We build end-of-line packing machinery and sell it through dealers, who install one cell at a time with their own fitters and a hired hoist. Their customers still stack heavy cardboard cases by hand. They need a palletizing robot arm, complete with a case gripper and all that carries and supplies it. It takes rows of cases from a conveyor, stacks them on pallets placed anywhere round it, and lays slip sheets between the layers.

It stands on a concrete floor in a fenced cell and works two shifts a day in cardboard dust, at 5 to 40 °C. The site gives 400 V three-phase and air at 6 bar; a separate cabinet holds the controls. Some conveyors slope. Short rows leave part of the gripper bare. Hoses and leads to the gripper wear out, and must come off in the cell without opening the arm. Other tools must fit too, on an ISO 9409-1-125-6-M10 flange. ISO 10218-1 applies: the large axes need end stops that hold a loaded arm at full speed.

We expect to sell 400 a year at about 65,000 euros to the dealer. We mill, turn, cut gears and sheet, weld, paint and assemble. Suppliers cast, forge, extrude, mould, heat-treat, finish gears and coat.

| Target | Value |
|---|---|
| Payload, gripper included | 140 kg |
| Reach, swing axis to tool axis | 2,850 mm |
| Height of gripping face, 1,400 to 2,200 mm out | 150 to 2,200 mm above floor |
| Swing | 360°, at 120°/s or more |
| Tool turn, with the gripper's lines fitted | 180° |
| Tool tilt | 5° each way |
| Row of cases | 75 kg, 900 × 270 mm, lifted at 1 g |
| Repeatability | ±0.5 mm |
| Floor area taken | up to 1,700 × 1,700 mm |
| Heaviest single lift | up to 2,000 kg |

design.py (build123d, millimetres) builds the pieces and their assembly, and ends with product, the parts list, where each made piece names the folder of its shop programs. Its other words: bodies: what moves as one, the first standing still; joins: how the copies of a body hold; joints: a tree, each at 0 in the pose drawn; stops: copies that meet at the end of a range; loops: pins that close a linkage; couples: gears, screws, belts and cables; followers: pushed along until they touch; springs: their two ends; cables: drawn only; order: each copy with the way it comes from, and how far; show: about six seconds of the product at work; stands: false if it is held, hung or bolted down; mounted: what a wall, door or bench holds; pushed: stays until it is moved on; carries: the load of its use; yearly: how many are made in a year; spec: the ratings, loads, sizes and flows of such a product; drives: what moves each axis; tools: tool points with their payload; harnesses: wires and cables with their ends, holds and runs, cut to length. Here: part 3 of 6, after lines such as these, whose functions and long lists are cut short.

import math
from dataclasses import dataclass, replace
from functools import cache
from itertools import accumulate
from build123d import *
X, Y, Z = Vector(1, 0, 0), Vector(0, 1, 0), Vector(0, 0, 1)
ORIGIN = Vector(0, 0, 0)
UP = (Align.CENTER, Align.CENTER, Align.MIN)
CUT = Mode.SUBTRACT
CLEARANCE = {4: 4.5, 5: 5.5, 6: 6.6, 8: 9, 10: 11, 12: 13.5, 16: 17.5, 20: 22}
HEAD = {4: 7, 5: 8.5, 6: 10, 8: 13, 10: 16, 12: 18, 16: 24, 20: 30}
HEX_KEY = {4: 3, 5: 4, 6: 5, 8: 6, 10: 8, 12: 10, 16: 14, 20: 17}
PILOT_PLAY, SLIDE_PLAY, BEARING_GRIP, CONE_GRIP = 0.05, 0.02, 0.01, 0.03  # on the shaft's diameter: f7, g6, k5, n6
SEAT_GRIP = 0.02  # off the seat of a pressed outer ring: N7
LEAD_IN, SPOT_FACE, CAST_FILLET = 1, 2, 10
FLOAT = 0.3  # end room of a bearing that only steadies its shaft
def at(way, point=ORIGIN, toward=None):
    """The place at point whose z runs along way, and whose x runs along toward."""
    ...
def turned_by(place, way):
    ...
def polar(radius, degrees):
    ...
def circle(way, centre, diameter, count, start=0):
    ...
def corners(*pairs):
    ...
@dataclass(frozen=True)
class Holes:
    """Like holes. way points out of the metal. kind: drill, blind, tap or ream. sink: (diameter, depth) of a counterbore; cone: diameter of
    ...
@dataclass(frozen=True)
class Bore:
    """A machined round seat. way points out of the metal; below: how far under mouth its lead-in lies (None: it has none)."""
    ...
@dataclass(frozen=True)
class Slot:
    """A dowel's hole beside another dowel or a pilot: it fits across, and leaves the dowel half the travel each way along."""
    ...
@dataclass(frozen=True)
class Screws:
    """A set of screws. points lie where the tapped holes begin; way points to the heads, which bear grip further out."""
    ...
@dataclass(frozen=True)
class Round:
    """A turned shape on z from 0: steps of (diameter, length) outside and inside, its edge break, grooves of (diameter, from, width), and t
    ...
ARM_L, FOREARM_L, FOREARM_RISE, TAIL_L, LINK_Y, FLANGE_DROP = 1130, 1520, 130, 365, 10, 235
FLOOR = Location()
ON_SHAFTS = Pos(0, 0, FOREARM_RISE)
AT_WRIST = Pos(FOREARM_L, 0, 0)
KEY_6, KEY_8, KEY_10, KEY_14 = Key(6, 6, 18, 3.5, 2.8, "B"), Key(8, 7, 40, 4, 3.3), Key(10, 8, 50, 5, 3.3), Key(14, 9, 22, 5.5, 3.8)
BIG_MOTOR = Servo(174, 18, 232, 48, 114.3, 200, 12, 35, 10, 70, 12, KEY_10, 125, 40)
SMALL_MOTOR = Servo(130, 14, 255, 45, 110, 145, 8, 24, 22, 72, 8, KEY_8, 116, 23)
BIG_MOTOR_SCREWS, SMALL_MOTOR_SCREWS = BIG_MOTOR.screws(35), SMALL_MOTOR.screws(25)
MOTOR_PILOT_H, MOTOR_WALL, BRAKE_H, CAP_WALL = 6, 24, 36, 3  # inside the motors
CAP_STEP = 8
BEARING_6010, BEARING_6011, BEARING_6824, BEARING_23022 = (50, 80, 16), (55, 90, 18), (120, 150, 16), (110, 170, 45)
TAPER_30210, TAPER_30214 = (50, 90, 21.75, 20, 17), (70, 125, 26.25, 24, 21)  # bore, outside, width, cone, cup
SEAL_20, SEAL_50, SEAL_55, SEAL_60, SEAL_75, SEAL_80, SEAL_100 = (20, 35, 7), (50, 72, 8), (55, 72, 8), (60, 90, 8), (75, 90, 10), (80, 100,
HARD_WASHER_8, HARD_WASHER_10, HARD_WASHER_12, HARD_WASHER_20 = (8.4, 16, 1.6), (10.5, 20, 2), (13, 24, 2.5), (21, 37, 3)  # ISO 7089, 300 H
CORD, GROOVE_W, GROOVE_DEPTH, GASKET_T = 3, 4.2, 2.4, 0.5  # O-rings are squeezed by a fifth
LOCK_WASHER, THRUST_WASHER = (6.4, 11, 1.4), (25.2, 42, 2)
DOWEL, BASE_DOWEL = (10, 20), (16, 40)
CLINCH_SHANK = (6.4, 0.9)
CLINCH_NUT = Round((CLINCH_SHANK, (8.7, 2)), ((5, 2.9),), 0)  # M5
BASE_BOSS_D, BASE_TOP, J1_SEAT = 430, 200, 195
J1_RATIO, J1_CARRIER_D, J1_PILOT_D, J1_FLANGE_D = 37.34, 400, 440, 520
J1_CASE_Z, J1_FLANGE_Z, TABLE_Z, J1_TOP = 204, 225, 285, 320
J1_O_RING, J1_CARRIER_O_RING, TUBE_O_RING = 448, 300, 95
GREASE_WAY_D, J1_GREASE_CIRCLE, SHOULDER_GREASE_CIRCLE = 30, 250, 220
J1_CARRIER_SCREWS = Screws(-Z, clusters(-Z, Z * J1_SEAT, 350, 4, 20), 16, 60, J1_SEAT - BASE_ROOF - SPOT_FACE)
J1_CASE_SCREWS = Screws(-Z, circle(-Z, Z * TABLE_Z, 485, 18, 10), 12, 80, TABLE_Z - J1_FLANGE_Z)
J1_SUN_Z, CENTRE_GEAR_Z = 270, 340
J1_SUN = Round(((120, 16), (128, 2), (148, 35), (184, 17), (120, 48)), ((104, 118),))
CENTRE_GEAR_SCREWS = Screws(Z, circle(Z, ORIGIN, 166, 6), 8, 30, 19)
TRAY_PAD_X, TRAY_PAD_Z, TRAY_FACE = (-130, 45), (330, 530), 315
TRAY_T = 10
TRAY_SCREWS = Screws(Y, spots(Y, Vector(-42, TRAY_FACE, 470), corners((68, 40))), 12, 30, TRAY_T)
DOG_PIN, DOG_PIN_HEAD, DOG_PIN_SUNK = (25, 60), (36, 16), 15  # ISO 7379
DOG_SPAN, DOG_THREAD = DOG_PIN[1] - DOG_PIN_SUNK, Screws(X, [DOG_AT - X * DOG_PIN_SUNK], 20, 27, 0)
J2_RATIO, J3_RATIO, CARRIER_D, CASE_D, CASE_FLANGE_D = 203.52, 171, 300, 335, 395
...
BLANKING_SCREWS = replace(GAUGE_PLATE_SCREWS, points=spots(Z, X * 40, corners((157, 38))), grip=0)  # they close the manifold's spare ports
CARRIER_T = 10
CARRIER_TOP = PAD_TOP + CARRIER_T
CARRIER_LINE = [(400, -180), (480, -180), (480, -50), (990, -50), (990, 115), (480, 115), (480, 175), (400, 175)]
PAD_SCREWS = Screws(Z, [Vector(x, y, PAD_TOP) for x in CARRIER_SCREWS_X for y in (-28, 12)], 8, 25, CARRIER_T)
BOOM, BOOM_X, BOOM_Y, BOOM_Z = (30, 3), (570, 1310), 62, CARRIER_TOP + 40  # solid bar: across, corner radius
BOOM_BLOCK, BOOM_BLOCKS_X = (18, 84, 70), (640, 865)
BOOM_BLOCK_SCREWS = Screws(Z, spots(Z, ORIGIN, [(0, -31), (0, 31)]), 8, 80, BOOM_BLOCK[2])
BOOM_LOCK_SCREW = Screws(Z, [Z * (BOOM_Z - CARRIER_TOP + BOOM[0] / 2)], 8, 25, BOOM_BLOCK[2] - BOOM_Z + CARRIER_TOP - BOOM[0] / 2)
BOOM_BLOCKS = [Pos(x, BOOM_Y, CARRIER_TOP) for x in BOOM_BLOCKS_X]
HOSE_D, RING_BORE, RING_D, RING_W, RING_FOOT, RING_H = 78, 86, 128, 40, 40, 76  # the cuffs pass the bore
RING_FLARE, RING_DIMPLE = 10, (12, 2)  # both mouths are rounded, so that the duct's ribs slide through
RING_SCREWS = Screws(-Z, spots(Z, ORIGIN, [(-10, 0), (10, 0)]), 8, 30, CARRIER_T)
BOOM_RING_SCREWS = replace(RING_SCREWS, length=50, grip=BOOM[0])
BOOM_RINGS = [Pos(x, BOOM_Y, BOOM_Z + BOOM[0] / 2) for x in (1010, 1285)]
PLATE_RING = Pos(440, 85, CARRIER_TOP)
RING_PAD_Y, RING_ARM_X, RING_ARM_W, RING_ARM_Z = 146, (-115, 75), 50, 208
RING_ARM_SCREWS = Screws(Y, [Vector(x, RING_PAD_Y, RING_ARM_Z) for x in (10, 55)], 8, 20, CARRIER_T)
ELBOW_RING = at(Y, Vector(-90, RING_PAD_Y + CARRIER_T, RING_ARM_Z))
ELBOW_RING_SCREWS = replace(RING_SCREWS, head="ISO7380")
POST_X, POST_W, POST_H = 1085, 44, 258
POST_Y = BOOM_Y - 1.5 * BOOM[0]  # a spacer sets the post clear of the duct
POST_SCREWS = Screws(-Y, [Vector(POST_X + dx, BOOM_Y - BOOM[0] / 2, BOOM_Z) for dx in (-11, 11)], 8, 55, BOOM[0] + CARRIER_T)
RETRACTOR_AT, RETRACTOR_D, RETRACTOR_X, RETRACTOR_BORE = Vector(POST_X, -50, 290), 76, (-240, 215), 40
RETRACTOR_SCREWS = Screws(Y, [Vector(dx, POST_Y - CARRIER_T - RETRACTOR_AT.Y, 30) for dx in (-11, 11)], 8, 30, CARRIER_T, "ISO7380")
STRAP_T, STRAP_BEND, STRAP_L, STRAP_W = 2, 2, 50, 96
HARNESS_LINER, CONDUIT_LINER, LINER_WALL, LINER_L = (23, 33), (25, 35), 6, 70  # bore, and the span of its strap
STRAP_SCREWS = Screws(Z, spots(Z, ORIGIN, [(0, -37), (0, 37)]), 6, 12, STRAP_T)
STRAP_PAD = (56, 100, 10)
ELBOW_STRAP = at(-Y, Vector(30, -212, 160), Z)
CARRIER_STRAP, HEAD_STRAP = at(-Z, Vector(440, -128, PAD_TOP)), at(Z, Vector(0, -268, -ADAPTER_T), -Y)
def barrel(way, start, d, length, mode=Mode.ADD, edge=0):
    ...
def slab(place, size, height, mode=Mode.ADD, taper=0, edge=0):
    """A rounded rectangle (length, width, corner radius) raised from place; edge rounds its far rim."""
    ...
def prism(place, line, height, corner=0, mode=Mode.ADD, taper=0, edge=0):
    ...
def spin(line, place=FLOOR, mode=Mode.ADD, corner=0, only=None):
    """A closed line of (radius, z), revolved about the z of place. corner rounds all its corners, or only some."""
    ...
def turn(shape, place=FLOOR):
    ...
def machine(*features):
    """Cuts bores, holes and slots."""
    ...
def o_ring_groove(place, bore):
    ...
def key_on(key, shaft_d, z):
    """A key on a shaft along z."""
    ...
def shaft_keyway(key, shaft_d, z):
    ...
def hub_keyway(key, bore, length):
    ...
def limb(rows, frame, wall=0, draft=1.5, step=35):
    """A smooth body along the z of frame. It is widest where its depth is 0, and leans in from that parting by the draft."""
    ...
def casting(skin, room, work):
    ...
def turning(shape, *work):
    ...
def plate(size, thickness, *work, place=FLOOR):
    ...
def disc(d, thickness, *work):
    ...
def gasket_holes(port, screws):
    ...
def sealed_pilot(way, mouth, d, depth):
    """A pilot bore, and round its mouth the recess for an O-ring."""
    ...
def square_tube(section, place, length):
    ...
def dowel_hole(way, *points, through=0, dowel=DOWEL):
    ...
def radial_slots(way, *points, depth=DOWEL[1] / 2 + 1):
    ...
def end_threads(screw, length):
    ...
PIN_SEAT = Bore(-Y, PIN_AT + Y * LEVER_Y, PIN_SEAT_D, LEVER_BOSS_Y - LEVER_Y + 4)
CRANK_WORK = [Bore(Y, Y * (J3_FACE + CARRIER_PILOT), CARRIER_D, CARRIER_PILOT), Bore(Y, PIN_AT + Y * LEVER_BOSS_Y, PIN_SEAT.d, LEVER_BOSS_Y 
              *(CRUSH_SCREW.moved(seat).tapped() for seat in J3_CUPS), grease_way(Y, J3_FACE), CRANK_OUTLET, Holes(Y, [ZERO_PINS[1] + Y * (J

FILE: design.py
@cache
def crank_skin():
    side, thick = at(Y, Y * (LEVER_Y + 2)), J3_FACE + CARRIER_PILOT - LEVER_Y - 2
    with BuildPart() as crank:
        prism(side, CRANK_LINE, thick, taper=2, edge=6)
        prism(Pos(side.position) * CRANK_LUG * at(-Y), LUG_LINE, thick, 4)
        slab(J3_CUPS[0] * Pos(0, 0.5), (BUFFER_BOSS_D, thick, 6), -20)
        spin([(0, JOURNAL_END), (JOURNAL_D / 2 - LEAD_IN, JOURNAL_END), (JOURNAL_D / 2, JOURNAL_END + LEAD_IN), (JOURNAL_D / 2, ARM_FOOT_LEFT),
              (JOURNAL_COLLAR_D / 2, ARM_FOOT_LEFT), (JOURNAL_COLLAR_D / 2 + 10, side.position.Y), (0, side.position.Y)], at(Y))
        spin([(0, 0), (CRANK_HUB_D / 2, 0), (CRANK_HUB_D / 2 - 2, thick), (0, thick)], side)
        spin([(0, LEVER_Y), (EYE_D / 2 - 1, LEVER_Y), (EYE_D / 2, LEVER_Y + 2), (EYE_D / 2 - 3, LEVER_BOSS_Y), (0, LEVER_BOSS_Y)], at(Y, PIN_AT))
    return crank.part


def crank_room():
    with BuildPart() as room:
        spin(JOURNAL_POCKET, at(Y))
    return room.part


def make_crank():
    return casting(crank_skin(), crank_room(), CRANK_WORK)


LINK_CAPS = [at(-Y, eye - Y * EYE_HALF) for eye in LINK_EYES]
LINK_WORK = [*(Bore(way, eye + way * EYE_HALF, TAPER_30210[1] - SEAT_GRIP, EYE_HALF - EYE_SHOULDER) for way in (Y, -Y) for eye in LINK_EYES),
             *(Bore(-Y, eye - Y * EYE_HALF, EYE_NECK_D, EYE_HALF + EYE_SHOULDER + 4, None) for eye in LINK_EYES), *(LINK_CAP_SCREWS.moved(cap).tapped() for cap in LINK_CAPS), *LINK_OUTLETS]


@cache
def link_skin():
    with BuildPart() as link:
        add(limb(LINK_ROWS, FLOOR, draft=3))
        for way in (Y, -Y):
            slab(at(way, Vector(LINK_POCKET_AT[0], 0, LINK_POCKET_AT[1]) + way * 40, Z), (*LINK_POCKET, LINK_POCKET[1] / 2 - 2), LINK_WEB / 2 - 40, CUT, taper=15, edge=8)
        for eye in LINK_EYES:
            spin([(0, -EYE_HALF), (EYE_D / 2, -EYE_HALF), (EYE_D / 2 + 2, 0), (EYE_D / 2, EYE_HALF), (0, EYE_HALF)], at(Y, eye))
    return link.part


def make_link():
    return casting(link_skin(), None, LINK_WORK)


LINK_CAP_WORK = [LINK_CAP_SCREWS.moved(Pos(0, 0, LINK_CAP.outside[0][1])).passing(7), CAP_NIPPLE]


def make_link_pin():
    return turning(LINK_PIN, *end_threads(END_SCREW, LINK_PIN.length))


def make_link_cap():
    return turning(LINK_CAP, *LINK_CAP_WORK)


def make_pin_end_plate():
    return turning(PIN_END_PLATE)


def make_boss_plate():
    return turning(BOSS_PLATE)


def make_elbow_shaft():
    return turning(ELBOW_SHAFT, *end_threads(END_SCREW, ELBOW_SHAFT.length))


def make_elbow_end_plate():
    return turning(ELBOW_END_PLATE)


def eared_disc(thickness, *work):
    with BuildPart() as cover:
        with BuildSketch() as plan:
            Circle(ELBOW_COVER_D / 2)
            with Locations(*ELBOW_COVER_SCREWS.points):
                Circle(ELBOW_EAR_D / 2)
            fillet([v for v in plan.vertices() if abs(v.Y) > 1 and math.hypot(v.X, v.Y) < ELBOW_COVER_D / 2 + 0.1], 6)
        extrude(amount=thickness)
        machine(*work)
    return cover.part


def make_elbow_cover():
    return eared_disc(ELBOW_COVER_T, ELBOW_COVER_SCREWS.passing(start=ELBOW_COVER_T))


def make_elbow_gasket():
    return eared_disc(GASKET_T, *gasket_holes(TAPER_30214[1], ELBOW_COVER_SCREWS))


# ---------------------------------------------------------------- Elbow housing, forearm and wrist shafts

ROOT_CENTRE = Vector(ROOT_FACE, 0, FOREARM_RISE)
HUB_SEATS = [Bore(way, way * HUB_HALF, TAPER_30214[0], ELBOW_SEAT_L + 2) for way in (Y, -Y)]
ELBOW_WORK = [*HUB_SEATS, PIN_SEAT, *sealed_pilot(X, ROOT_CENTRE, SPIGOT_D, 24),
              *(Bore(-X, motor.position, SMALL_MOTOR.pilot, GEAR_ROOM_X[0] - WRIST_MOTOR_FACE + 1) for motor in WRIST_MOTORS),
              *(SMALL_MOTOR_SCREWS.moved(motor).tapped() for motor in WRIST_MOTORS), ROOT_SCREWS.moved(ON_SHAFTS).tapped(), dowel_hole(X, ROOT_DOWEL + Z * FOREARM_RISE),
              RING_ARM_SCREWS.tapped(), STRAP_SCREWS.moved(ELBOW_STRAP).tapped(), CASE_NIPPLE, CASE_OUTLET]

@cache
def elbow_housing_skin():
    with BuildPart() as housing:
        barrel(Y, Y * -HUB_HALF, ELBOW_BOSS_D - 12, 2 * HUB_HALF)
        prism(at(-Y, Y * 98), [(-72, 25), (-14, 98), (-14, 150), (100, 150), (100, 32), (50, -56)], 196, 10, edge=8)
        slab(at(X, Vector(WRIST_MOTOR_FACE, 0, FOREARM_RISE + PINION_Z)), GEAR_CASE, GEAR_CASE_END - WRIST_MOTOR_FACE, edge=14)
        slab(at(X, ROOT_CENTRE), ROOT_FLANGE, -32, edge=6)
        prism(at(-Y, Y * (LEVER_Y + 3)), TAIL_LINE, LEVER_Y + 3 - TAIL_FACE, 20, edge=6)
        prism(at(-Y, Y * TAIL_FACE), TAIL_POCKET, 24, 12, CUT, taper=10)
        prism(at(Z, Z * -LEDGE_T / 2), LEDGE_LINE, LEDGE_T, 15)
        barrel(Y, PIN_AT + Y * LEVER_Y, EYE_D, LEVER_BOSS_Y - LEVER_Y)
        slab(at(Y, Vector(32, RING_PAD_Y, RING_ARM_Z)), (76, 36, 8), -24)
        slab(ELBOW_STRAP, STRAP_PAD, -20)
        slab(ELBOW_STRAP, (22, 84, 8), -90)
        barrel(-Z, CASE_NIPPLE.points[0], 26, 14)
    return housing.part


@cache
def elbow_housing_room():
    start, end = GEAR_ROOM_X
    with BuildPart() as room:
        slab(at(X, Vector(start, 0, FOREARM_RISE + PINION_Z)), GEAR_ROOM, end - start, edge=8)
        barrel(X, Vector(start, 0, FOREARM_RISE), SPIGOT_D + 4, ROOT_FACE - 22 - start)
        barrel(-X, Vector(start, 0, FOREARM_RISE), 24, 7)  # clears the J5 gear's screw
        for p in (p for motor in WRIST_MOTORS for p in SMALL_MOTOR_SCREWS.moved(motor).points):  # bosses keep the motors' threads blind
            barrel(X, p, 20, start + 3 - WRIST_MOTOR_FACE, CUT)
        barrel(Y, Y * (ELBOW_SEAT_L - HUB_HALF), 124, 2 * (HUB_HALF - ELBOW_SEAT_L), edge=12)  # the hub is cored between its two seats
    return room.part


def make_elbow_housing():
    return casting(elbow_housing_skin(), elbow_housing_room(), ELBOW_WORK)


SPIGOT_LENGTHS = (ROOT_SPIGOT, TIP_SPIGOT - RETAINER_NIP)
FOREARM_ENDS = [(-X, X * (ROOT_FACE - SPIGOT_LENGTHS[0])), (X, X * (TIP_FACE + SPIGOT_LENGTHS[1]))]
FOREARM_SEAL_DEPTH = BEARING_6010[2] + 2 + SEAL_50[2]
FOREARM_WORK = [*(bore for (way, mouth), proud in zip(FOREARM_ENDS, (0, RETAINER_NIP))
                  for bore in (Bore(way, mouth, BEARING_6010[1], BEARING_6010[2] - proud), Bore(way, mouth, SEAL_50[1], FOREARM_SEAL_DEPTH - proud, BEARING_6010[2] - proud))),
                Holes(-X, ROOT_SCREWS.points, CLEARANCE[ROOT_SCREWS.size], ROOT_FLANGE_T), Holes(X, NECK_SCREWS.moved(AT_WRIST).points, CLEARANCE[NECK_SCREWS.size], TIP_FLANGE_T),
                dowel_hole(-X, ROOT_DOWEL), dowel_hole(X, NECK_DOWEL + X * FOREARM_L), PAD_SCREWS.tapped(), RETAINER_SCREWS.moved(ON_TIP).tapped()]
FLANGE_WASHERS = [at(s.way, p + s.way * (s.grip - HARD_WASHER_12[2])) for s in (ROOT_SCREWS, NECK_SCREWS.moved(AT_WRIST)) for p in s.points]
WASHER_SEATS = [Bore(turned_by(seat, Z), (seat * Pos(0, 0, SEAT_CUTTER[1])).position + Vector(0, seat.position.Y, seat.position.Z).normalized() * (SEAT_CUTTER[0] - WASHER_SEAT) / 2, *SEAT_CUTTER, None)
                for seat in FLANGE_WASHERS]


@cache
def forearm_skin():
    with BuildPart() as forearm:
        add(limb(FOREARM_ROWS, at(X), step=50))
        slab(at(X, X * ROOT_FACE), ROOT_FLANGE, ROOT_FLANGE_T, edge=4)
        fillet(forearm.edges(Select.NEW), 6)
        slab(at(-X, X * TIP_FACE), TIP_FLANGE, TIP_FLANGE_T, edge=3)
        fillet(forearm.edges(Select.NEW), 3)
        for (way, mouth), length in zip(FOREARM_ENDS, SPIGOT_LENGTHS):
            r = (SPIGOT_D - PILOT_PLAY) / 2
            spin([(0, -length), (r, -length), (r, -LEAD_IN), (r - LEAD_IN, 0), (0, 0)], at(way, mouth))
        for start, end in FOREARM_PADS:
            slab(Pos((start + end) / 2, 0, 20), (end - start + 16, PAD_W + 16, 20), PAD_TOP - 20, taper=6)
            fillet(forearm.edges(Select.NEW), CAST_FILLET)
        add(limb(FOREARM_RIB_ROWS, at(X), step=50))
        spin([(0, 0), (BUFFER_BOSS_D / 2, 0), (BUFFER_BOSS_D / 2 + 12, -24), (0, -24)], FOREARM_ANVIL)
    return forearm.part


@cache
def forearm_room():
    rows = [(FOREARM_ROWS[0][0] + 14, *FOREARM_ROWS[0][1:]), *FOREARM_ROWS[1:-1], (FOREARM_ROWS[-1][0] - 12, *FOREARM_ROWS[-1][1:])]
    with BuildPart() as room:
        add(limb(rows, at(X), FOREARM_WALL, step=50))
        barrel(X, FOREARM_ENDS[0][1], FOREARM_WAY_D, (FOREARM_ENDS[1][1] - FOREARM_ENDS[0][1]).X)
        for start, end in FOREARM_PADS:
            slab(Pos((start + end) / 2, 0, 10), (end - start - 14, PAD_W - 14, 16), PAD_TOP - 40, taper=6, edge=8)
    return room.part


def make_forearm():
    return casting(forearm_skin(), forearm_room(), FOREARM_WORK + WASHER_SEATS)


def make_bearing_retainer():
    return turning(RETAINER, RETAINER_SCREWS.passing())


def sleeve(shape):
    with BuildPart() as end:
        turn(shape)
        shaft_keyway(KEY_14, J4_GEAR.bore, SLEEVE_KEY_Z)
    return end.part


def make_rear_sleeve():
    return sleeve(REAR_SLEEVE)


def make_front_sleeve():
    return sleeve(FRONT_SLEEVE)


def make_steady_ring():
    return turning(STEADY_RING)


def make_drive_tube():
    with BuildPart() as tube:
        Cylinder(DRIVE_TUBE[0] / 2, DRIVE_TUBE_L, align=UP)
        Cylinder(DRIVE_TUBE[0] / 2 - DRIVE_TUBE[1], DRIVE_TUBE_L, align=UP, mode=CUT)
    return tube.part


def gear_seats(length):
    for z in (SHAFT_KEY_Z, length - SHAFT_KEY_Z):
        shaft_keyway(KEY_6, SMALL_MITRE.bore, z)
    machine(*end_threads(GEAR_SCREW, length))


def make_drive_shaft():
    with BuildPart() as shaft:
        turn(DRIVE_SHAFT)
        gear_seats(DRIVE_SHAFT_L)
    return shaft.part


def make_cross_shaft():
    with BuildPart() as shaft:
        turn(CROSS_SHAFT)
        gear_seats(CROSS_SHAFT.length)
    return shaft.part


# ---------------------------------------------------------------- Wrist

NOSE_BEARING_DEPTH = BEARING_6011[2] + SEAL_60[2]
NOSE_WORK = [*sealed_pilot(-X, X * -NECK_L, SPIGOT_D, TIP_SPIGOT + 2), Bore(Y, Y * NOSE_HALF, SPIGOT_D, 26), Bore(-Y, Y * -NOSE_HALF, BEARING_6011[1], NOSE_BEARING_DEPTH + FLOAT),
             Bore(-Y, Y * -NOSE_HALF, 82, NOSE_BEARING_DEPTH + 8, None), NECK_SCREWS.tapped(), dowel_hole(-X, NECK_DOWEL), J4_CARRIER_SCREWS.tapped(), *radial_slots(Y, *NOSE_DOWELS), NOSE_NIPPLE, NOSE_MARK]
FORK_WORK = [Bore(Y, Y * J4_FLANGE_Y, J4_CASE_D, J4_FLANGE_Y - J4_CHEEK_Y + 1), Bore(-Z, Z * J5_FACE, J5_CASE_D, J5_TOP - J5_FACE + 2),
             *(Bore(-Y, axis.position - Y * GEAR_COVER_Y, GEAR_POCKET_W, GEAR_COVER_Y - GEAR_FLOOR_Y, None) for axis in CROSS_AXES),
             *(Bore(-Y, axis.position - Y * GEAR_COVER_Y, 60, 62, GEAR_COVER_Y - GEAR_FLOOR_Y) for axis in CROSS_AXES),
             J4_CASE_SCREWS.tapped(), J5_CASE_SCREWS.tapped(), GEAR_COVER_SCREWS.tapped(), *(TRUNNION_SCREWS.moved(axis).tapped() for axis in CROSS_AXES)]
WRIST_COVER_WORK = [WRIST_COVER_SCREWS.passing(WRIST_COVER.length - WRIST_COVER_SCREWS.grip), COVER_OUTLET]
TRUNNION_WORK = [TRUNNION_SCREWS.moved(Pos(0, 0, -TRUNNION_Y)).passing()]
TOOL_FLANGE_WORK = [TOOL_FLANGE_SCREWS.passing(9), TOOL_SCREWS.tapped(TOOL_FLANGE.length), dowel_hole(-Z, TOOL_DOWEL),
                    *radial_slots(-Z, *(Vector(p.X, p.Y) for p in FLANGE_DOWELS), depth=FLANGE_DOWELS[0].Z + 1)]
FORK_HOLES = [FORK_NIPPLE, FORK_OUTLET, CHEEK_NIPPLE, CHEEK_OUTLET, *FORK_MARKS]


@cache
def wrist_nose_skin():
    with BuildPart() as nose:
        barrel(Y, Y * -NOSE_HALF, NOSE_D, 2 * NOSE_HALF)
        barrel(-X, ORIGIN, NECK_D, NECK_L)
        fillet(nose.edges(Select.NEW), CAST_FILLET)
        slab(at(X, X * -NECK_L), TIP_FLANGE, NECK_FLANGE_T, edge=3)
        fillet(nose.edges(Select.NEW), 4)
        barrel(-Z, NOSE_NIPPLE.points[0], 24, 20)
        fillet(nose.edges(Select.NEW), 3)
    return nose.part


@cache
def wrist_nose_room():
    with BuildPart() as room:
        barrel(Y, Y * -48, NOSE_ROOM_D + 4, 102)
        barrel(-X, ORIGIN, NOSE_ROOM_D, NECK_L - TIP_SPIGOT)
    return room.part


def make_wrist_nose():
    return casting(wrist_nose_skin(), wrist_nose_room(), NOSE_WORK)


def gear_cheek(y, height, width=GEAR_CHEEK_W, mode=Mode.ADD):
    with BuildSketch(Plane(at(-Y, Vector(0, -y, -CROSS_DROP / 2), Z))) as plan:
        SlotCenterToCenter(CROSS_DROP, width)
    extrude(plan.sketch, height, mode=mode)


@cache
def wrist_fork_skin():
    with BuildPart() as fork:
        barrel(Y, Y * J4_CHEEK_Y, J4_FLANGE_D + 6, J4_FLANGE_Y - J4_CHEEK_Y)
        prism(at(-Y, Y * (J4_CHEEK_Y + 2)), [(-94, -20), (94, -20), (62, -155), (-62, -155)], -30, 16, edge=8)
        spin(J5_DOME)
        slab(at(Y, Vector(0, 30, -128)), (104, 50, 14), 65)
        barrel(Y, Vector(0, -GEAR_CHEEK_Y - 8, -CROSS_DROP), 76, GEAR_CHEEK_Y + 50, edge=8)
        gear_cheek(GEAR_CHEEK_Y, GEAR_COVER_Y - GEAR_CHEEK_Y)
    return fork.part


@cache
def wrist_fork_room():
    with BuildPart() as room:
        spin(J5_ROOM)
        barrel(Y, Vector(0, -69, -CROSS_DROP), 62, 101)
    return room.part


def make_wrist_fork():
    return casting(wrist_fork_skin(), wrist_fork_room(), FORK_WORK + FORK_HOLES)


def make_gear_cover():
    with BuildPart() as cover:
        gear_cheek(GEAR_COVER_Y + GASKET_T, GEAR_COVER_T)
        machine(GEAR_COVER_SCREWS.passing())
    return cover.part


def make_gear_cover_gasket():
    with BuildPart() as gasket:
        gear_cheek(GEAR_COVER_Y, GASKET_T)
        gear_cheek(GEAR_COVER_Y, GASKET_T, GEAR_POCKET_W, CUT)
        machine(GEAR_COVER_SCREWS.passing())
    return gasket.part


def make_wrist_cover():
    return turning(WRIST_COVER, *WRIST_COVER_WORK)


def make_trunnion():
    return turning(TRUNNION, *TRUNNION_WORK)


def make_tool_flange():
    return turning(TOOL_FLANGE, *TOOL_FLANGE_WORK, FLANGE_MARK)


# ---------------------------------------------------------------- Gripper

def cord_line(outward=0):
    return CHAMBER[0] - 2 * (CORD_INSET - outward), CHAMBER[1] - 2 * (CORD_INSET - outward), CORD_INSET + outward


SUCTION_CELLS = GridLocations(*SUCTION_GRID).local_locations
ADAPTER_WORK = [Holes(Z, [p + Z * ADAPTER_T for p in TOOL_SCREWS.points], CLEARANCE[TOOL_SCREWS.size], ADAPTER_T), dowel_hole(Z, TOOL_DOWEL + Z * ADAPTER_T),
                dowel_hole(-Z, *(p + Z * ADAPTER_T for p in HEAD_DOWELS))]
ON_BEAM = Pos(BEAM_X, 0, LID_TOP + BEAM[1] / 2)
BEAM_WORK = [*(replace(s, points=[p for p in s.points if p.X > 0]).moved(ON_BEAM.inverse()).tapped() for s in (BEAM_SCREWS, LID_SCREWS)), UNIT_SCREWS.moved(ON_BEAM.inverse() * EJECTORS[0]).tapped(10),
             dowel_hole(Z, BEAM_DOWELS[0] - ON_BEAM.position)]
BEAM_SIDE = [(BEAM[0] / 2, -BEAM[1] / 2), *((BEAM[0] / 2 - deep, z + half * BEAM_GROOVE[1] / 2) for z in BEAM_GROOVES for deep, half in ((0, -1), (BEAM_GROOVE[0], -1), (BEAM_GROOVE[0], 1), (0, 1))), (BEAM[0] / 2, BEAM[1] / 2)]
BEAM_OUTLINE = BEAM_SIDE + [(-x, -z) for x, z in BEAM_SIDE]
BEAM_HOLLOWS = [[(x, z + middle) for x, z in corners((BEAM_VOID[0] / 2, BEAM_VOID[1] / 2))] for middle in BEAM_VOIDS]
LID_THREADS = [SPIGOT_SCREWS.moved(GRIPPER_INLET).tapped(LID_T), *(CUP_BAR_SCREWS.moved(bar).tapped(LID_T) for bar in CUP_BARS),
               *(UNIT_SCREWS.moved(place).tapped(LID_T) for place in (VALVE_BLOCK_PLACE, RELEASE_PLACE)), SWITCH_SEAT, SPARE_PORTS]
HEAD_SLOTS = [Slot(Z, [second], (second - first).normalized(), DOWEL[0], HEAD_PLATE_T) for first, second in (HEAD_DOWELS, [p + Z * HEAD_PLATE_T for p in BEAM_DOWELS])]
HEAD_WORK = [TOOL_SCREWS.passing(start=-BEAM_TOP), BEAM_SCREWS.passing(start=HEAD_PLATE_T), STRAP_SCREWS.moved(HEAD_STRAP).tapped(HEAD_PLATE_T),
             dowel_hole(Z, HEAD_DOWELS[0], BEAM_DOWELS[0] + Z * HEAD_PLATE_T, through=HEAD_PLATE_T), *HEAD_SLOTS]
FRAME_WINDOW = (CHAMBER[0] - 2 * FRAME_WALL, CHAMBER[1] - 2 * FRAME_WALL, 12)
FRAME_HOLES, NUT_HOLES = Holes(Z, [p + Z * FRAME_H for p in SOLE_SCREWS.points], SLEEVE_HOLE_D, FRAME_H), Holes(Z, SOLE_SCREWS.points, NUT_HOLE_D, SOLE_T)
LID_HOLES = [replace(SOLE_SCREWS.passing(), depth=LID_T), LID_SCREWS.passing(start=LID_T)]
SPIGOT_HOLES = SPIGOT_SCREWS.passing(start=SPIGOT.outside[0][1])
CUP_BAR_WORK = [CUP_BAR_SCREWS.passing(), CUP_SEATS]


def make_tool_adapter():
    return turning(ADAPTER, *ADAPTER_WORK)


def make_head_plate():
    return plate(HEAD_PLATE, HEAD_PLATE_T, *HEAD_WORK, place=Pos(0, 0, BEAM_TOP))


def make_gripper_beam():
    end = at(-Y, Y * BEAM_L / 2)
    with BuildPart() as beam:
        prism(end, BEAM_OUTLINE, BEAM_L)
        for hollow in BEAM_HOLLOWS:
            prism(end, hollow, BEAM_L, mode=CUT)
        machine(*BEAM_WORK)
    return beam.part


def make_chamber_lid():
    ports = [Holes(Z, [GRIPPER_INLET.position], SPIGOT.inside[0][0], LID_T), Holes(Z, [RELEASE_PLACE.position], RELEASE_PORT_D, LID_T)]
    return plate(CHAMBER, LID_T, *LID_HOLES, *ports, *LID_THREADS, place=Pos(0, 0, FRAME_TOP))


def make_chamber_frame():
    with BuildPart() as frame:
        slab(Pos(0, 0, SOLE_TOP), CHAMBER, FRAME_H)
        slab(Pos(0, 0, SOLE_TOP), FRAME_WINDOW, FRAME_H, CUT)
        for face in (at(Z, Z * FRAME_TOP), at(-Z, Z * SOLE_TOP)):
            with BuildSketch(Plane(face)):
                RectangleRounded(*cord_line(CORD_GROOVE[0] / 2))
                RectangleRounded(*cord_line(-CORD_GROOVE[0] / 2), mode=CUT)
            extrude(amount=-CORD_GROOVE[1], mode=CUT)
        machine(FRAME_HOLES)
    return frame.part


def make_chamber_sole():
    return plate(CHAMBER, SOLE_T, NUT_HOLES, Holes(Z, [cell.position + Z * SOLE_TOP for cell in SUCTION_CELLS], SUCTION_D, SOLE_T), place=Pos(0, 0, SOLE_TOP - SOLE_T))


NUT_RELIEFS = Holes(Z, [Vector(p.X, p.Y, FOAM_T) for p in SOLE_SCREWS.points], NUT_RELIEF_D, FOAM_T)


def make_foam_pad():
    with BuildPart() as pad:
        with BuildSketch():
            RectangleRounded(*CHAMBER)
            with Locations(*SUCTION_CELLS):
                RectangleRounded(*FOAM_CELL, mode=CUT)
        extrude(amount=FOAM_T)
        machine(NUT_RELIEFS)
    return pad.part


def make_cup_bar():
    with BuildPart() as bar:
        Box(*CUP_BAR, align=UP)
        machine(*CUP_BAR_WORK)
    return bar.part


def make_hose_spigot():
    return turning(SPIGOT, SPIGOT_HOLES)


def make_spigot_gasket():
    return disc(SPIGOT.outside[0][0], GASKET_T, *gasket_holes(SPIGOT.inside[0][0], SPIGOT_SCREWS))


# ---------------------------------------------------------------- Blower tray and manifold

def bent_strip(place, line, thickness, bend, width):
    """Sheet along a middle line with rounded bends, raised from place by its width."""
    with BuildSketch(Plane(place)) as edge:
        with BuildLine() as middle:
            FilletPolyline(*line, radius=bend + thickness / 2)
        trace(middle.line, thickness)
    extrude(edge.sketch, width, dir=Plane(place).z_dir)


TRAY_WORK = [TRAY_SCREWS.passing(), BLOWER_SCREWS.moved(Pos(BLOWER_AT)).passing()]
MANIFOLD_WORK = [Bore(Z, MANIFOLD_INLET.position, SPIGOT.inside[0][0], MANIFOLD[1] + 1, None), Bore(-Z, MANIFOLD_OUTLET, SPIGOT.outside[1][0] + 0.2, MANIFOLD[1] + 1, None),
                 SPIGOT_SCREWS.moved(MANIFOLD_INLET).tapped(MANIFOLD[1]), GAUGE_SEAT, *(screws.moved(ON_GAUGE).tapped(MANIFOLD[1]) for screws in (GAUGE_PLATE_SCREWS, BLANKING_SCREWS))]


def make_blower_tray():
    y, z = TRAY_FACE + TRAY_T / 2, TRAY_Z - TRAY_T / 2
    with BuildPart() as tray:
        bent_strip(at(X, X * TRAY_X[0]), [(y, TRAY_TOP), (y, z), (TRAY_END, z)], TRAY_T, TRAY_BEND, TRAY_X[1] - TRAY_X[0])
        fillet(tray.edges().filter_by(Axis.Y).group_by(Axis.Z)[-1], TRAY_CORNER)
        for end, radius in ((0, TRAY_CORNER), (-1, TRAY_NOSE)):
            fillet(tray.edges().filter_by(Axis.Z).group_by(Axis.Y)[-1].sort_by(Axis.X)[end], radius)
        machine(*TRAY_WORK)
    return tray.part


def make_manifold():
    with BuildPart() as tube:
        square_tube(MANIFOLD, at(Y), MANIFOLD_L)
        machine(*MANIFOLD_WORK)
    return tube.part


def make_gauge_plate():
    return plate(GAUGE_PLATE, GAUGE_PLATE_T, Holes(Z, [Z * GAUGE_PLATE_T], GAUGE_HOLE_D, GAUGE_PLATE_T), GAUGE_PLATE_SCREWS.passing())


def make_manifold_end():
    return plate((MANIFOLD[0], MANIFOLD[0], MANIFOLD[2]), MANIFOLD_END_T, Holes(Z, [Z * MANIFOLD_END_T], MANIFOLD_PORT_D, MANIFOLD_END_T), MANIFOLD_LID_SCREWS.tapped(MANIFOLD_END_T))


def make_manifold_lid():
    return plate(MANIFOLD_LID, MANIFOLD_LID_T, MANIFOLD_LID_SCREWS.passing(), place=Pos(0, 0, MANIFOLD_END_T + GASKET_T))


def make_manifold_gasket():
    return plate(MANIFOLD_LID, GASKET_T, *gasket_holes(MANIFOLD_PORT_D, MANIFOLD_LID_SCREWS), place=Pos(0, 0, MANIFOLD_END_T))

# ---------------------------------------------------------------- Hose carriers and harness straps

CARRIER_THREADS = [*(BOOM_BLOCK_SCREWS.moved(block).tapped(CARRIER_T) for block in BOOM_BLOCKS), STRAP_SCREWS.moved(CARRIER_STRAP).tapped(CARRIER_T)]
BOOM_WORK = [*(BOOM_RING_SCREWS.moved(ring).passing() for ring in BOOM_RINGS), *(BOOM_LOCK_SCREW.moved(block).tapped() for block in BOOM_BLOCKS), POST_SCREWS.tapped()]
SPACER_HOLES = POST_SCREWS.passing(start=BOOM[0])
BOOM_BLOCK_WORK = [BOOM_BLOCK_SCREWS.passing(), BOOM_LOCK_SCREW.passing()]
RING_WORK = [BOOM_RING_SCREWS.tapped(), *(Holes(out, [Z * RING_H + out * RING_D / 2], *RING_DIMPLE, "blind") for out in (Vector(0, *polar(1, 45 * k)) for k in range(5)))]


def make_carrier_plate():
    with BuildPart() as carrier:
        prism(Pos(0, 0, PAD_TOP), CARRIER_LINE, CARRIER_T, 8)
        machine(PAD_SCREWS.passing(), RING_SCREWS.moved(PLATE_RING).passing(), *CARRIER_THREADS)
    return carrier.part


def make_boom():
    return plate((BOOM[0], *BOOM), BOOM_X[1] - BOOM_X[0], *BOOM_WORK, place=at(X, Vector(BOOM_X[0], BOOM_Y, BOOM_Z)))


def make_post_spacer():
    return plate((BOOM[0], *BOOM), POST_W, SPACER_HOLES, place=at(X, Vector(POST_X - POST_W / 2, BOOM_Y - BOOM[0], BOOM_Z)))


def make_boom_block():
    thick, wide, high = BOOM_BLOCK
    with BuildPart() as block:
        slab(at(X, Vector(-thick / 2, 0, high / 2)), (wide, high, 3), thick)
        slab(at(X, Vector(-thick / 2, 0, BOOM_Z - CARRIER_TOP - 0.2)), (BOOM[0] + 0.4, BOOM[0] + 0.4, 2), thick, CUT)
        machine(*BOOM_BLOCK_WORK)
    return block.part


def make_hose_ring():
    with BuildPart() as ring:
        with BuildSketch(Plane.YZ) as plan:
            Rectangle(RING_FOOT, RING_H, align=(Align.CENTER, Align.MIN))
            with Locations((0, RING_H)):
                Circle(RING_D / 2)
            fillet([v for v in plan.vertices() if 1 < v.Y < RING_H / 2], 10)
            with Locations((0, RING_H)):
                Circle(RING_BORE / 2, mode=CUT)
        extrude(amount=RING_W / 2, both=True)
        fillet([edge for edge in ring.edges().filter_by(GeomType.CIRCLE) if math.isclose(edge.radius, RING_BORE / 2)], RING_FLARE)
        machine(*RING_WORK)
    return ring.part


def make_ring_arm():
    place = at(Y, Vector(sum(RING_ARM_X) / 2, RING_PAD_Y, RING_ARM_Z))
    return plate((RING_ARM_X[1] - RING_ARM_X[0], RING_ARM_W, 10), CARRIER_T, RING_ARM_SCREWS.passing(), ELBOW_RING_SCREWS.moved(ELBOW_RING).passing(), place=place)


def make_retractor_post():
    place = at(-Y, Vector(POST_X, POST_Y, BOOM_Z - BOOM[0] / 2 + POST_H / 2))
    return plate((POST_W, POST_H, 6), CARRIER_T, POST_SCREWS.passing(), RETRACTOR_SCREWS.moved(Pos(RETRACTOR_AT)).passing(), place=place)


def hat_strap(span):
    side, foot, top = (span + STRAP_T) / 2, STRAP_T / 2, span + STRAP_T / 2
    with BuildPart() as strap:
        bent_strip(at(X, X * -STRAP_L / 2), [(-STRAP_W / 2, foot), (-side, foot), (-side, top), (side, top), (side, foot), (STRAP_W / 2, foot)], STRAP_T, STRAP_BEND, STRAP_L)
        machine(STRAP_SCREWS.passing())
    return strap.part


def make_harness_strap():
    return hat_strap(HARNESS_LINER[1])


def make_conduit_strap():
    return hat_strap(CONDUIT_LINER[1])


# ---------------------------------------------------------------- Bought: servo motors

def octagon(across, z, height, mode=Mode.ADD, taper=0, edge=0):
    prism(Pos(0, 0, z), [polar(across / 2 / math.cos(math.pi / 8), 22.5 + 45 * k) for k in range(8)], height, 8, mode, taper, edge)


def screw_heads(way, points, size):
    """Those that show on a bought unit."""
    for p in points:
        barrel(way, p, HEAD[size], size)
        prism(at(way, p + way * size), [polar(HEX_KEY[size] / math.sqrt(3), 60 * k) for k in range(6)], -size / 2, mode=CUT)


def rotor_line(motor, gap):
    """Journals, bearings and magnet drum, or with a gap the room that they turn in."""
    journal, bearing, drum = motor.shaft / 2 + 4, motor.square * 0.2, motor.square * 0.27
    front, back = MOTOR_WALL, motor.body - BRAKE_H - MOTOR_WALL
    return [(journal + gap, -motor.shoulder), (journal + gap, 4 - gap), (bearing + gap, 4 - gap), (bearing + gap, front - 20 * gap), (drum + 20 * gap, front - 20 * gap),
            (drum + 20 * gap, back + 20 * gap), (bearing + gap, back + 20 * gap), (bearing + gap, back + 16 + gap), (8 + gap, back + 16 + gap)]


def make_motor_stator(motor):
    with BuildPart() as stator:
        slab(FLOOR, (motor.square, motor.square, 12), motor.flange)
        octagon(motor.square - 2, motor.flange, motor.body - motor.flange)
        barrel(-Z, ORIGIN, motor.pilot - PILOT_PLAY, MOTOR_PILOT_H)
        slab(at(X, motor.power_socket - X * 22), (44, 44, 5), 8)
        barrel(-X, motor.power_socket, motor.socket, 16)
        spin([(0, -motor.shoulder), *rotor_line(motor, 0.04), (8.04, motor.body), (0, motor.body)], mode=CUT)
        barrel(-Z, Z * motor.body, motor.square * 0.7, BRAKE_H, CUT)
        o_ring_groove(at(-Z), motor.o_ring)
        machine(motor.screws(0).passing())
    return stator.part


def shaft_thread(motor):
    return Screws(-Z, [Z * -motor.reach], motor.end_thread, 24, 0)


def make_motor_rotor(motor):
    r, top = motor.shaft / 2 - 0.005, motor.body + 16
    with BuildPart() as rotor:
        spin([(0, -motor.reach), (r - 1, -motor.reach), (r, 1 - motor.reach), (r, -motor.shoulder), *rotor_line(motor, 0), (8, top), (0, top)])
        key_on(motor.key, motor.shaft, -(motor.reach + motor.shoulder) / 2)
        machine(shaft_thread(motor).tapped())
    return rotor.part


def make_motor_brake(motor):
    d = motor.square * 0.7
    with BuildPart() as brake:  # pressure plate, friction disc, armature and coil pot
        turn(Round(((d, 5), (d - 12, 4), (d - 2, 5), (d, BRAKE_H - 14)), ((16.2, BRAKE_H),)), Pos(0, 0, motor.body - BRAKE_H))
    return brake.part


def make_encoder():
    with BuildPart() as encoder:  # disc housing, with its board on top
        turn(Round(((66, 20), (50, 4), (62, 2)), ((16.2, 17),)))
        with Locations((0, 0, 26)):
            with GridLocations(24, 20, 2, 2):
                Box(12, 12, 2, align=UP)
    return encoder.part


def make_motor_cap(motor):
    with BuildPart() as cap:
        octagon(motor.square - 6, motor.body, motor.cap - CAP_STEP, taper=4, edge=4)
        octagon(motor.square * 0.75, motor.body + motor.cap - CAP_STEP, CAP_STEP, taper=10, edge=3)
        slab(at(X, motor.encoder_socket), (40, 30, 6), -22)
        octagon(motor.square - 6 - 2 * CAP_WALL, motor.body, motor.cap - CAP_STEP - CAP_WALL, CUT, taper=4)
        barrel(-Z, Z * (motor.body + motor.cap), motor.square * 0.6, 1, CUT)
        screw_heads(Z, circle(Z, Z * (motor.body + motor.cap - CAP_STEP - 1), motor.square * 0.75 + 9, 4, 45), 4)
    return cap.part


# ---------------------------------------------------------------- Bought: cycloidal reducers, each as case, carrier and input gear

def races(d, start, end, gap=0):
    """The line between carrier and case, with the two rows of the main bearing."""
    r, row = d / 2 + gap, (end - start) / 8
    rows = [point for z in (start + 1.5 * row, end - 1.5 * row) for point in ((r, z - row / 2), (r + row / 2, z), (r, z + row / 2))]
    return [(r, start), *rows, (r, end)]


def reducer_case(place, carrier_d, body_d, flange_d, start, flange, end):
    body = (body_d - PILOT_PLAY) / 2
    outside = [(body - 1, start), (body, start + 1), (body, flange[0]), (flange_d / 2, flange[0]), (flange_d / 2, flange[1])] + [(body, flange[1]), (body, end - 1), (body - 1, end)] * (end > flange[1])
    spin(outside + races(carrier_d - PILOT_PLAY, start, end, 0.04)[::-1], place)


def reducer_carrier(place, d, case, ends):
    r = (d - PILOT_PLAY) / 2
    spin([(0, ends[0]), (r - 0.5, ends[0]), (r, ends[0] + 0.5), *races(2 * r, *case)[1:-1], (r, ends[1] - 0.5), (r - 0.5, ends[1]), (0, ends[1])], place)


def make_j1_reducer_case():
    with BuildPart() as case:
        reducer_case(FLOOR, J1_CARRIER_D, J1_PILOT_D, J1_FLANGE_D, J1_CASE_Z, (J1_FLANGE_Z, TABLE_Z), J1_TOP)
        o_ring_groove(Pos(0, 0, TABLE_Z), J1_O_RING)
        machine(J1_CASE_SCREWS.passing())
    return case.part


def make_j1_reducer_carrier():
    with BuildPart() as carrier:
        reducer_carrier(FLOOR, J1_CARRIER_D, (J1_CASE_Z, J1_TOP), (J1_SEAT, J1_TOP))
        machine(Bore(Z, Z * J1_TOP, BEARING_6824[1], J1_TOP - J1_SUN_Z), Bore(Z, Z * J1_TOP, 140, J1_TOP - J1_SUN_Z + 4, None), Bore(Z, Z * J1_TOP, 102, J1_TOP - J1_SEAT, None), J1_CARRIER_SCREWS.tapped(),
                Holes(Z, circle(Z, Z * J1_TOP, J1_GREASE_CIRCLE, 3, 60), GREASE_WAY_D, J1_TOP - J1_SEAT))
        o_ring_groove(at(-Z, Z * J1_SEAT), J1_CARRIER_O_RING)
    return carrier.part


J1_SUN_SCREWS = CENTRE_GEAR_SCREWS.moved(Pos(0, 0, CENTRE_GEAR_Z - J1_SUN_Z))


def make_j1_reducer_input():
    return turning(J1_SUN, J1_SUN_SCREWS.tapped())


def make_shoulder_reducer_case():
    with BuildPart() as case:
        reducer_case(FLOOR, CARRIER_D, CASE_D, CASE_FLANGE_D, CASE_Z, (CASE_FLANGE_Z, PLATE_Z), CASE_END)
        o_ring_groove(Pos(0, 0, PLATE_Z), SHOULDER_O_RING)
        machine(CASE_SCREWS.passing())
    return case.part


def make_shoulder_reducer_carrier():
    with BuildPart() as carrier:
        reducer_carrier(FLOOR, CARRIER_D, (CASE_Z, CASE_END), (0, CARRIER_H))
        machine(Bore(Z, Z * CARRIER_H, 54, CARRIER_H - 30), CARRIER_SCREWS.passing(CARRIER_H - CARRIER_SCREWS.grip),
                Holes(Z, circle(Z, Z * CARRIER_H, SHOULDER_GREASE_CIRCLE, 3, 60), GREASE_WAY_D, CARRIER_H))
        o_ring_groove(at(-Z), CARRIER_O_RING)
    return carrier.part


def make_shoulder_reducer_input():
    with BuildPart() as sun:
        turn(SHOULDER_SUN)
        with Locations((0, 0, SHOULDER_SUN.inside[0][1])):
            hub_keyway(KEY_10, BIG_MOTOR.shaft, SHOULDER_SUN.length)
    return sun.part


def input_line(seat, gap):
    """A wrist reducer's input shaft behind its gear seat: two bearings, and the sun gear between them."""
    steps = ((13, 3), (21, 12), (15, 22), (21, 12))
    line, z = [], seat
    for (r, length), before, after in zip(steps, (13, 13, 21, 15), (21, 15, 21, 0)):
        line += [(r + gap, z + gap * ((before > r) - (before < r))), (r + gap, z + length + gap * ((after < r) - (after > r)))]
        z += length
    return line + [(0, z + gap)]


def input_thread(mitre):
    return GEAR_SCREW.moved(at(-Z, Z * (mitre.recess[1] + SHAFT_SHORT)))


def make_wrist_reducer_input(mitre, tail_end=0):
    start, seat, r = mitre.recess[1] + SHAFT_SHORT, mitre.seat, mitre.bore / 2 - 0.005
    with BuildPart() as shaft:
        spin([(0, start), (r, start), (r, seat), *input_line(seat, 0)])
        if tail_end:
            barrel(Z, Z * seat, INPUT_TAIL_D, tail_end - seat)
        shaft_keyway(mitre.key, mitre.bore, start + SHAFT_KEY_Z)
        machine(input_thread(mitre).tapped())
    return shaft.part


def input_room(mitre, place):
    seat = mitre.seat
    spin([(0, 0), (26, 0), (26, seat + 1), (13.04, seat + 1), *input_line(seat, 0.04)[1:]], place, CUT)


def make_j4_reducer_case():
    with BuildPart() as case:
        reducer_case(at(Y), J4_CARRIER_D, J4_CASE_D, J4_FLANGE_D, J4_CHEEK_Y, (J4_FLANGE_Y, J4_CASE_END), J4_CASE_END)
        with Locations(*[ON_J4_CASE * Rot(0, 0, 60 + 120 * k) for k in range(3)]):  # a spider steadies the input shaft
            Box(J4_CASE_D / 2, 32, 3, align=(Align.MIN, Align.CENTER, Align.MAX))
        barrel(-Y, Y * J4_CASE_END, INPUT_TAIL_D + 0.08, 3, CUT)
        o_ring_groove(ON_J4_CASE, J4_O_RING)
        machine(J4_CASE_SCREWS.passing(J4_CASE_END - J4_FLANGE_Y - J4_CASE_SCREWS.grip), WRIST_COVER_SCREWS.moved(ON_J4_CASE).tapped())
    return case.part


def make_j4_reducer_carrier():
    with BuildPart() as carrier:
        reducer_carrier(at(Y), J4_CARRIER_D, (J4_CHEEK_Y, J4_CASE_END), (NOSE_HALF, J4_CARRIER_END))
        barrel(-Y, Y * NOSE_HALF, SPIGOT_D - PILOT_PLAY, 4)
        input_room(PITCH_MITRE, at(Y))
        barrel(Y, ORIGIN, INPUT_TAIL_D + 2, J4_CASE_END, CUT)
        machine(J4_CARRIER_SCREWS.passing(J4_CARRIER_END - NOSE_HALF - J4_CARRIER_SCREWS.grip), dowel_hole(-Y, *NOSE_DOWELS))
    return carrier.part


def make_j5_reducer_case():
    with BuildPart() as case:
        reducer_case(FLOOR, J5_CARRIER_D, J5_CASE_D, J5_FLANGE_D, J5_CASE_END, (J5_FLANGE_Z, J5_FACE), J5_TOP)
        o_ring_groove(Pos(0, 0, J5_FACE), J5_O_RING)
        machine(J5_CASE_SCREWS.passing())
    return case.part


def make_j5_reducer_carrier():
    spigot_d, spigot_l = J5_SPIGOT
    with BuildPart() as carrier:
        reducer_carrier(Pos(0, 0, FLANGE_DROP), J5_CARRIER_D, (J5_CASE_END, J5_TOP), (J5_CARRIER_END + spigot_l, J5_TOP))
        turn(Round(((spigot_d - PILOT_PLAY, spigot_l + LEAD_IN),)), Pos(0, 0, FLANGE_DROP + J5_CARRIER_END))
        input_room(SMALL_MITRE, at(-Z, Z * (FLANGE_DROP - CROSS_DROP)))
        machine(TOOL_FLANGE_SCREWS.tapped(), dowel_hole(-Z, *FLANGE_DOWELS))
    return carrier.part


# ---------------------------------------------------------------- Bought: machine elements

def make_mitre_gear(gear):
    r, rise = gear.module * gear.teeth / 2, gear.module * math.sqrt(0.5)
    toe, (recess_d, floor) = 1 - gear.face / (r * math.sqrt(2)), gear.recess
    on_cone = lambda height, scale=1: ((r + height * rise) * scale, (r - height * rise) * scale)
    line = [(gear.bore / 2, floor), (recess_d / 2, floor), on_cone(-1.5, toe), on_cone(1, toe), on_cone(1), on_cone(-3)]
    for d, end in gear.hub:
        line += [(d / 2, line[-1][1]), (d / 2, end)]
    flanks = [[Vector(on_cone(height)[0], side * half * gear.module, on_cone(height)[1]) for height, half in ((-1.25, 0.53), (0, 0.84), (1.2, 1.48))] for side in (1, -1)]
    gap_at = lambda scale: Wire([*(Edge.make_three_point_arc(*(p * scale for p in flank)) for flank in flanks), *(Edge.make_line(flanks[0][k] * scale, flanks[1][k] * scale) for k in (0, 2))])
    wind = gear.hand * math.degrees(math.tan(math.radians(SPIRAL_ANGLE)) * math.sqrt(2))
    scales = [toe - 0.05 + (1.1 - toe) * k / 3 for k in range(4)]
    with BuildPart() as wheel:
        spin(line + [(gear.bore / 2, line[-1][1])])
        with PolarLocations(0, gear.teeth):
            add(Solid.make_loft([gap_at(scale).rotate(Axis.Z, wind * math.log(scale)) for scale in scales]), mode=CUT)
        hub_keyway(gear.key, gear.bore, line[-1][1])
    return wheel.part


@cache
def make_screw(head, size, length):
    with BuildPart() as screw:
        r, tip = size / 2, [(0, -length), (size / 2 - 0.6, -length), (size / 2, 0.6 - length)]
        if head == "ISO4762":
            top, key = size, HEX_KEY[size]
            spin(tip + [(r, 0), (HEAD[size] / 2, 0), (HEAD[size] / 2, 0.9 * top), (HEAD[size] / 2 - 0.1 * top, top), (0, top)])
        elif head == "ISO7380":
            top, key = 0.55 * size, HEX_KEY[size] - 1
            spin(tip + [(r, 0), (1.75 * r, 0), (1.75 * r, 0.15 * top), (1.4 * r, 0.65 * top), (0.8 * r, top), (0, top)])
        else:
            top, key = 0, HEX_KEY[size] - 1
            spin(tip + [(r, -1.24 * r), (2.24 * r, 0), (0, 0)])
        with BuildSketch(Plane.XY.offset(top)):
            RegularPolygon(key / 2, 6, major_radius=False)
        extrude(amount=-0.4 * size, mode=CUT)
    return screw.part


@cache
def make_ring(bore, outside, width):
    """Washers, cuffs and the like."""
    with BuildPart() as ring:
        Cylinder(outside / 2, width, align=UP)
        Cylinder(bore / 2, width, align=UP, mode=CUT)
    return ring.part


def ball_track(bore, outside, width, start, gap=0):
    """The line between the inner ring and the balls, which are drawn in one with the outer ring."""
    r = bore / 2 + 0.16 * (outside - bore) + gap
    return [(r, start), (r, 0.4 * width), (r - 0.1 * width, width / 2), (r, 0.6 * width), (r, width - start)]


@cache
def make_bearing_inner(bore, outside, width):
    with BuildPart() as ring:
        spin([(bore / 2, 0), *ball_track(bore, outside, width, 0), (bore / 2, width)])
    return ring.part


@cache
def make_bearing_outer(bore, outside, width):
    shield = outside / 2 - 0.14 * (outside - bore)
    with BuildPart() as ring:
        spin([(shield, 0.3), (shield, 0), (outside / 2, 0), (outside / 2, width), (shield, width), (shield, width - 0.3), *ball_track(bore, outside, width, 0.3, 0.03)[::-1]])
    return ring.part


def raceway(bore, outside, z):
    return outside / 2 - 0.21 * (outside - bore) + z * math.tan(math.radians(16))


@cache
def make_taper_cup(bore, outside, width, cone, cup):
    with BuildPart() as ring:
        spin([(raceway(bore, outside, 0) + 0.03, 0), (outside / 2 - 1, 0), (outside / 2, 1), (outside / 2, cup), (raceway(bore, outside, cup) + 0.03, cup)])
    return ring.part


@cache
def make_taper_cone(bore, outside, width, cone, cup):
    front, rib = width - cone, bore / 2 + 0.2 * (outside - bore)
    with BuildPart() as ring:  # with its rollers and cage as one cone
        spin([(bore / 2, front), (raceway(bore, outside, front), front), (raceway(bore, outside, cup), cup), (rib, width - 2), (rib, width), (bore / 2 + 1, width), (bore / 2, width - 1)])
    return ring.part


@cache
def make_shaft_seal(bore, outside, width):
    r, rim = bore / 2, outside / 2
    with BuildPart() as seal:
        spin([(r + 1.5, 0), (rim, 0), (rim, width), (rim - 2, width), (rim - 2, 2), (r + 3, 2), (r + 3, width - 1), (r, width - 1), (r, width - 3)])
    return seal.part


@cache
def make_o_ring(bore):
    with BuildPart() as ring:
        Torus((bore + CORD) / 2, CORD / 2)
    return ring.part


def make_clinch_nut():
    with BuildPart() as nut:
        turn(CLINCH_NUT, Pos(0, 0, -CLINCH_SHANK[1]))
    return nut.part


def make_circlip(groove, outside, thickness):
    with BuildPart() as clip:
        add(make_ring(groove, outside, thickness))
        Box(outside, 5, thickness, align=(Align.MAX, Align.CENTER, Align.MIN), mode=CUT)
    return clip.part


@cache
def make_key(key):
    with BuildPart() as bar:
        with BuildSketch():
            (Rectangle if key.form == "B" else SlotOverall)(key.length, key.width)
        extrude(amount=key.height)
    return bar.part


@cache
def make_dowel(size):
    with BuildPart() as pin:
        turn(Round((size,), edge=size[0] / 10))
    return pin.part


@cache
def make_liner(bore, span):
    return turning(Round(((span + 0.6, LINER_L),), ((bore, LINER_L),), 1.5))


def hexagon(across, z, height):
    prism(Pos(0, 0, z), [polar(across / math.sqrt(3), 60 * k) for k in range(6)], height)


@cache
def make_grease_nipple():
    with BuildPart() as nipple:
        spin([(0, -5.5), (2.4, -5.5), (3, -4.9), (3, 3), (2.45, 4.4), (2.45, 5.8), (3.25, 6.8), (3.25, 7.9), (1.6, 10.5), (1, 10.5), (1, 10), (0, 10)])
        with BuildSketch():
            RegularPolygon(3.5, 6, major_radius=False, rotation=30)
        extrude(amount=3)
        with Locations((0, 0, 9.6)):
            Sphere(0.9)
        barrel(-Z, Z * 3, 2.5, 8.5, CUT)
    return nipple.part


@cache
def make_grease_plug():
    with BuildPart() as plug:
        turn(Round(((8, 8),), edge=0.6), Pos(0, 0, -8))
        with BuildSketch():
            RegularPolygon(2, 6, major_radius=False)
        extrude(amount=-4, mode=CUT)
    return plug.part


def make_port_plug():
    (_, thread), (_, head) = PORT_PLUG.outside
    with BuildPart() as plug:
        turn(PORT_PLUG, Pos(0, 0, -thread))
        with BuildSketch(Plane.XY.offset(head)):
            RegularPolygon(6, 6, major_radius=False)
        extrude(amount=-7.5, mode=CUT)
    return plug.part


def make_lock_washer():
    bore, outside, height = LOCK_WASHER
    with BuildPart() as washer:
        add(make_ring(*LOCK_WASHER))
        with PolarLocations(outside / 2, 12):
            Box((outside - bore) / 2, 0.5, height, align=UP, mode=CUT)
    return washer.part


def make_dog_pin():
    with BuildPart() as pin:
        turn(Round(((DOG_THREAD.size, DOG_THREAD.length), DOG_PIN, DOG_PIN_HEAD)), Pos(0, 0, -DOG_THREAD.length))
        with BuildSketch(Plane.XY.offset(DOG_PIN[1] + DOG_PIN_HEAD[1])):
            RegularPolygon(6, 6, major_radius=False)
        extrude(amount=-10, mode=CUT)
    return pin.part
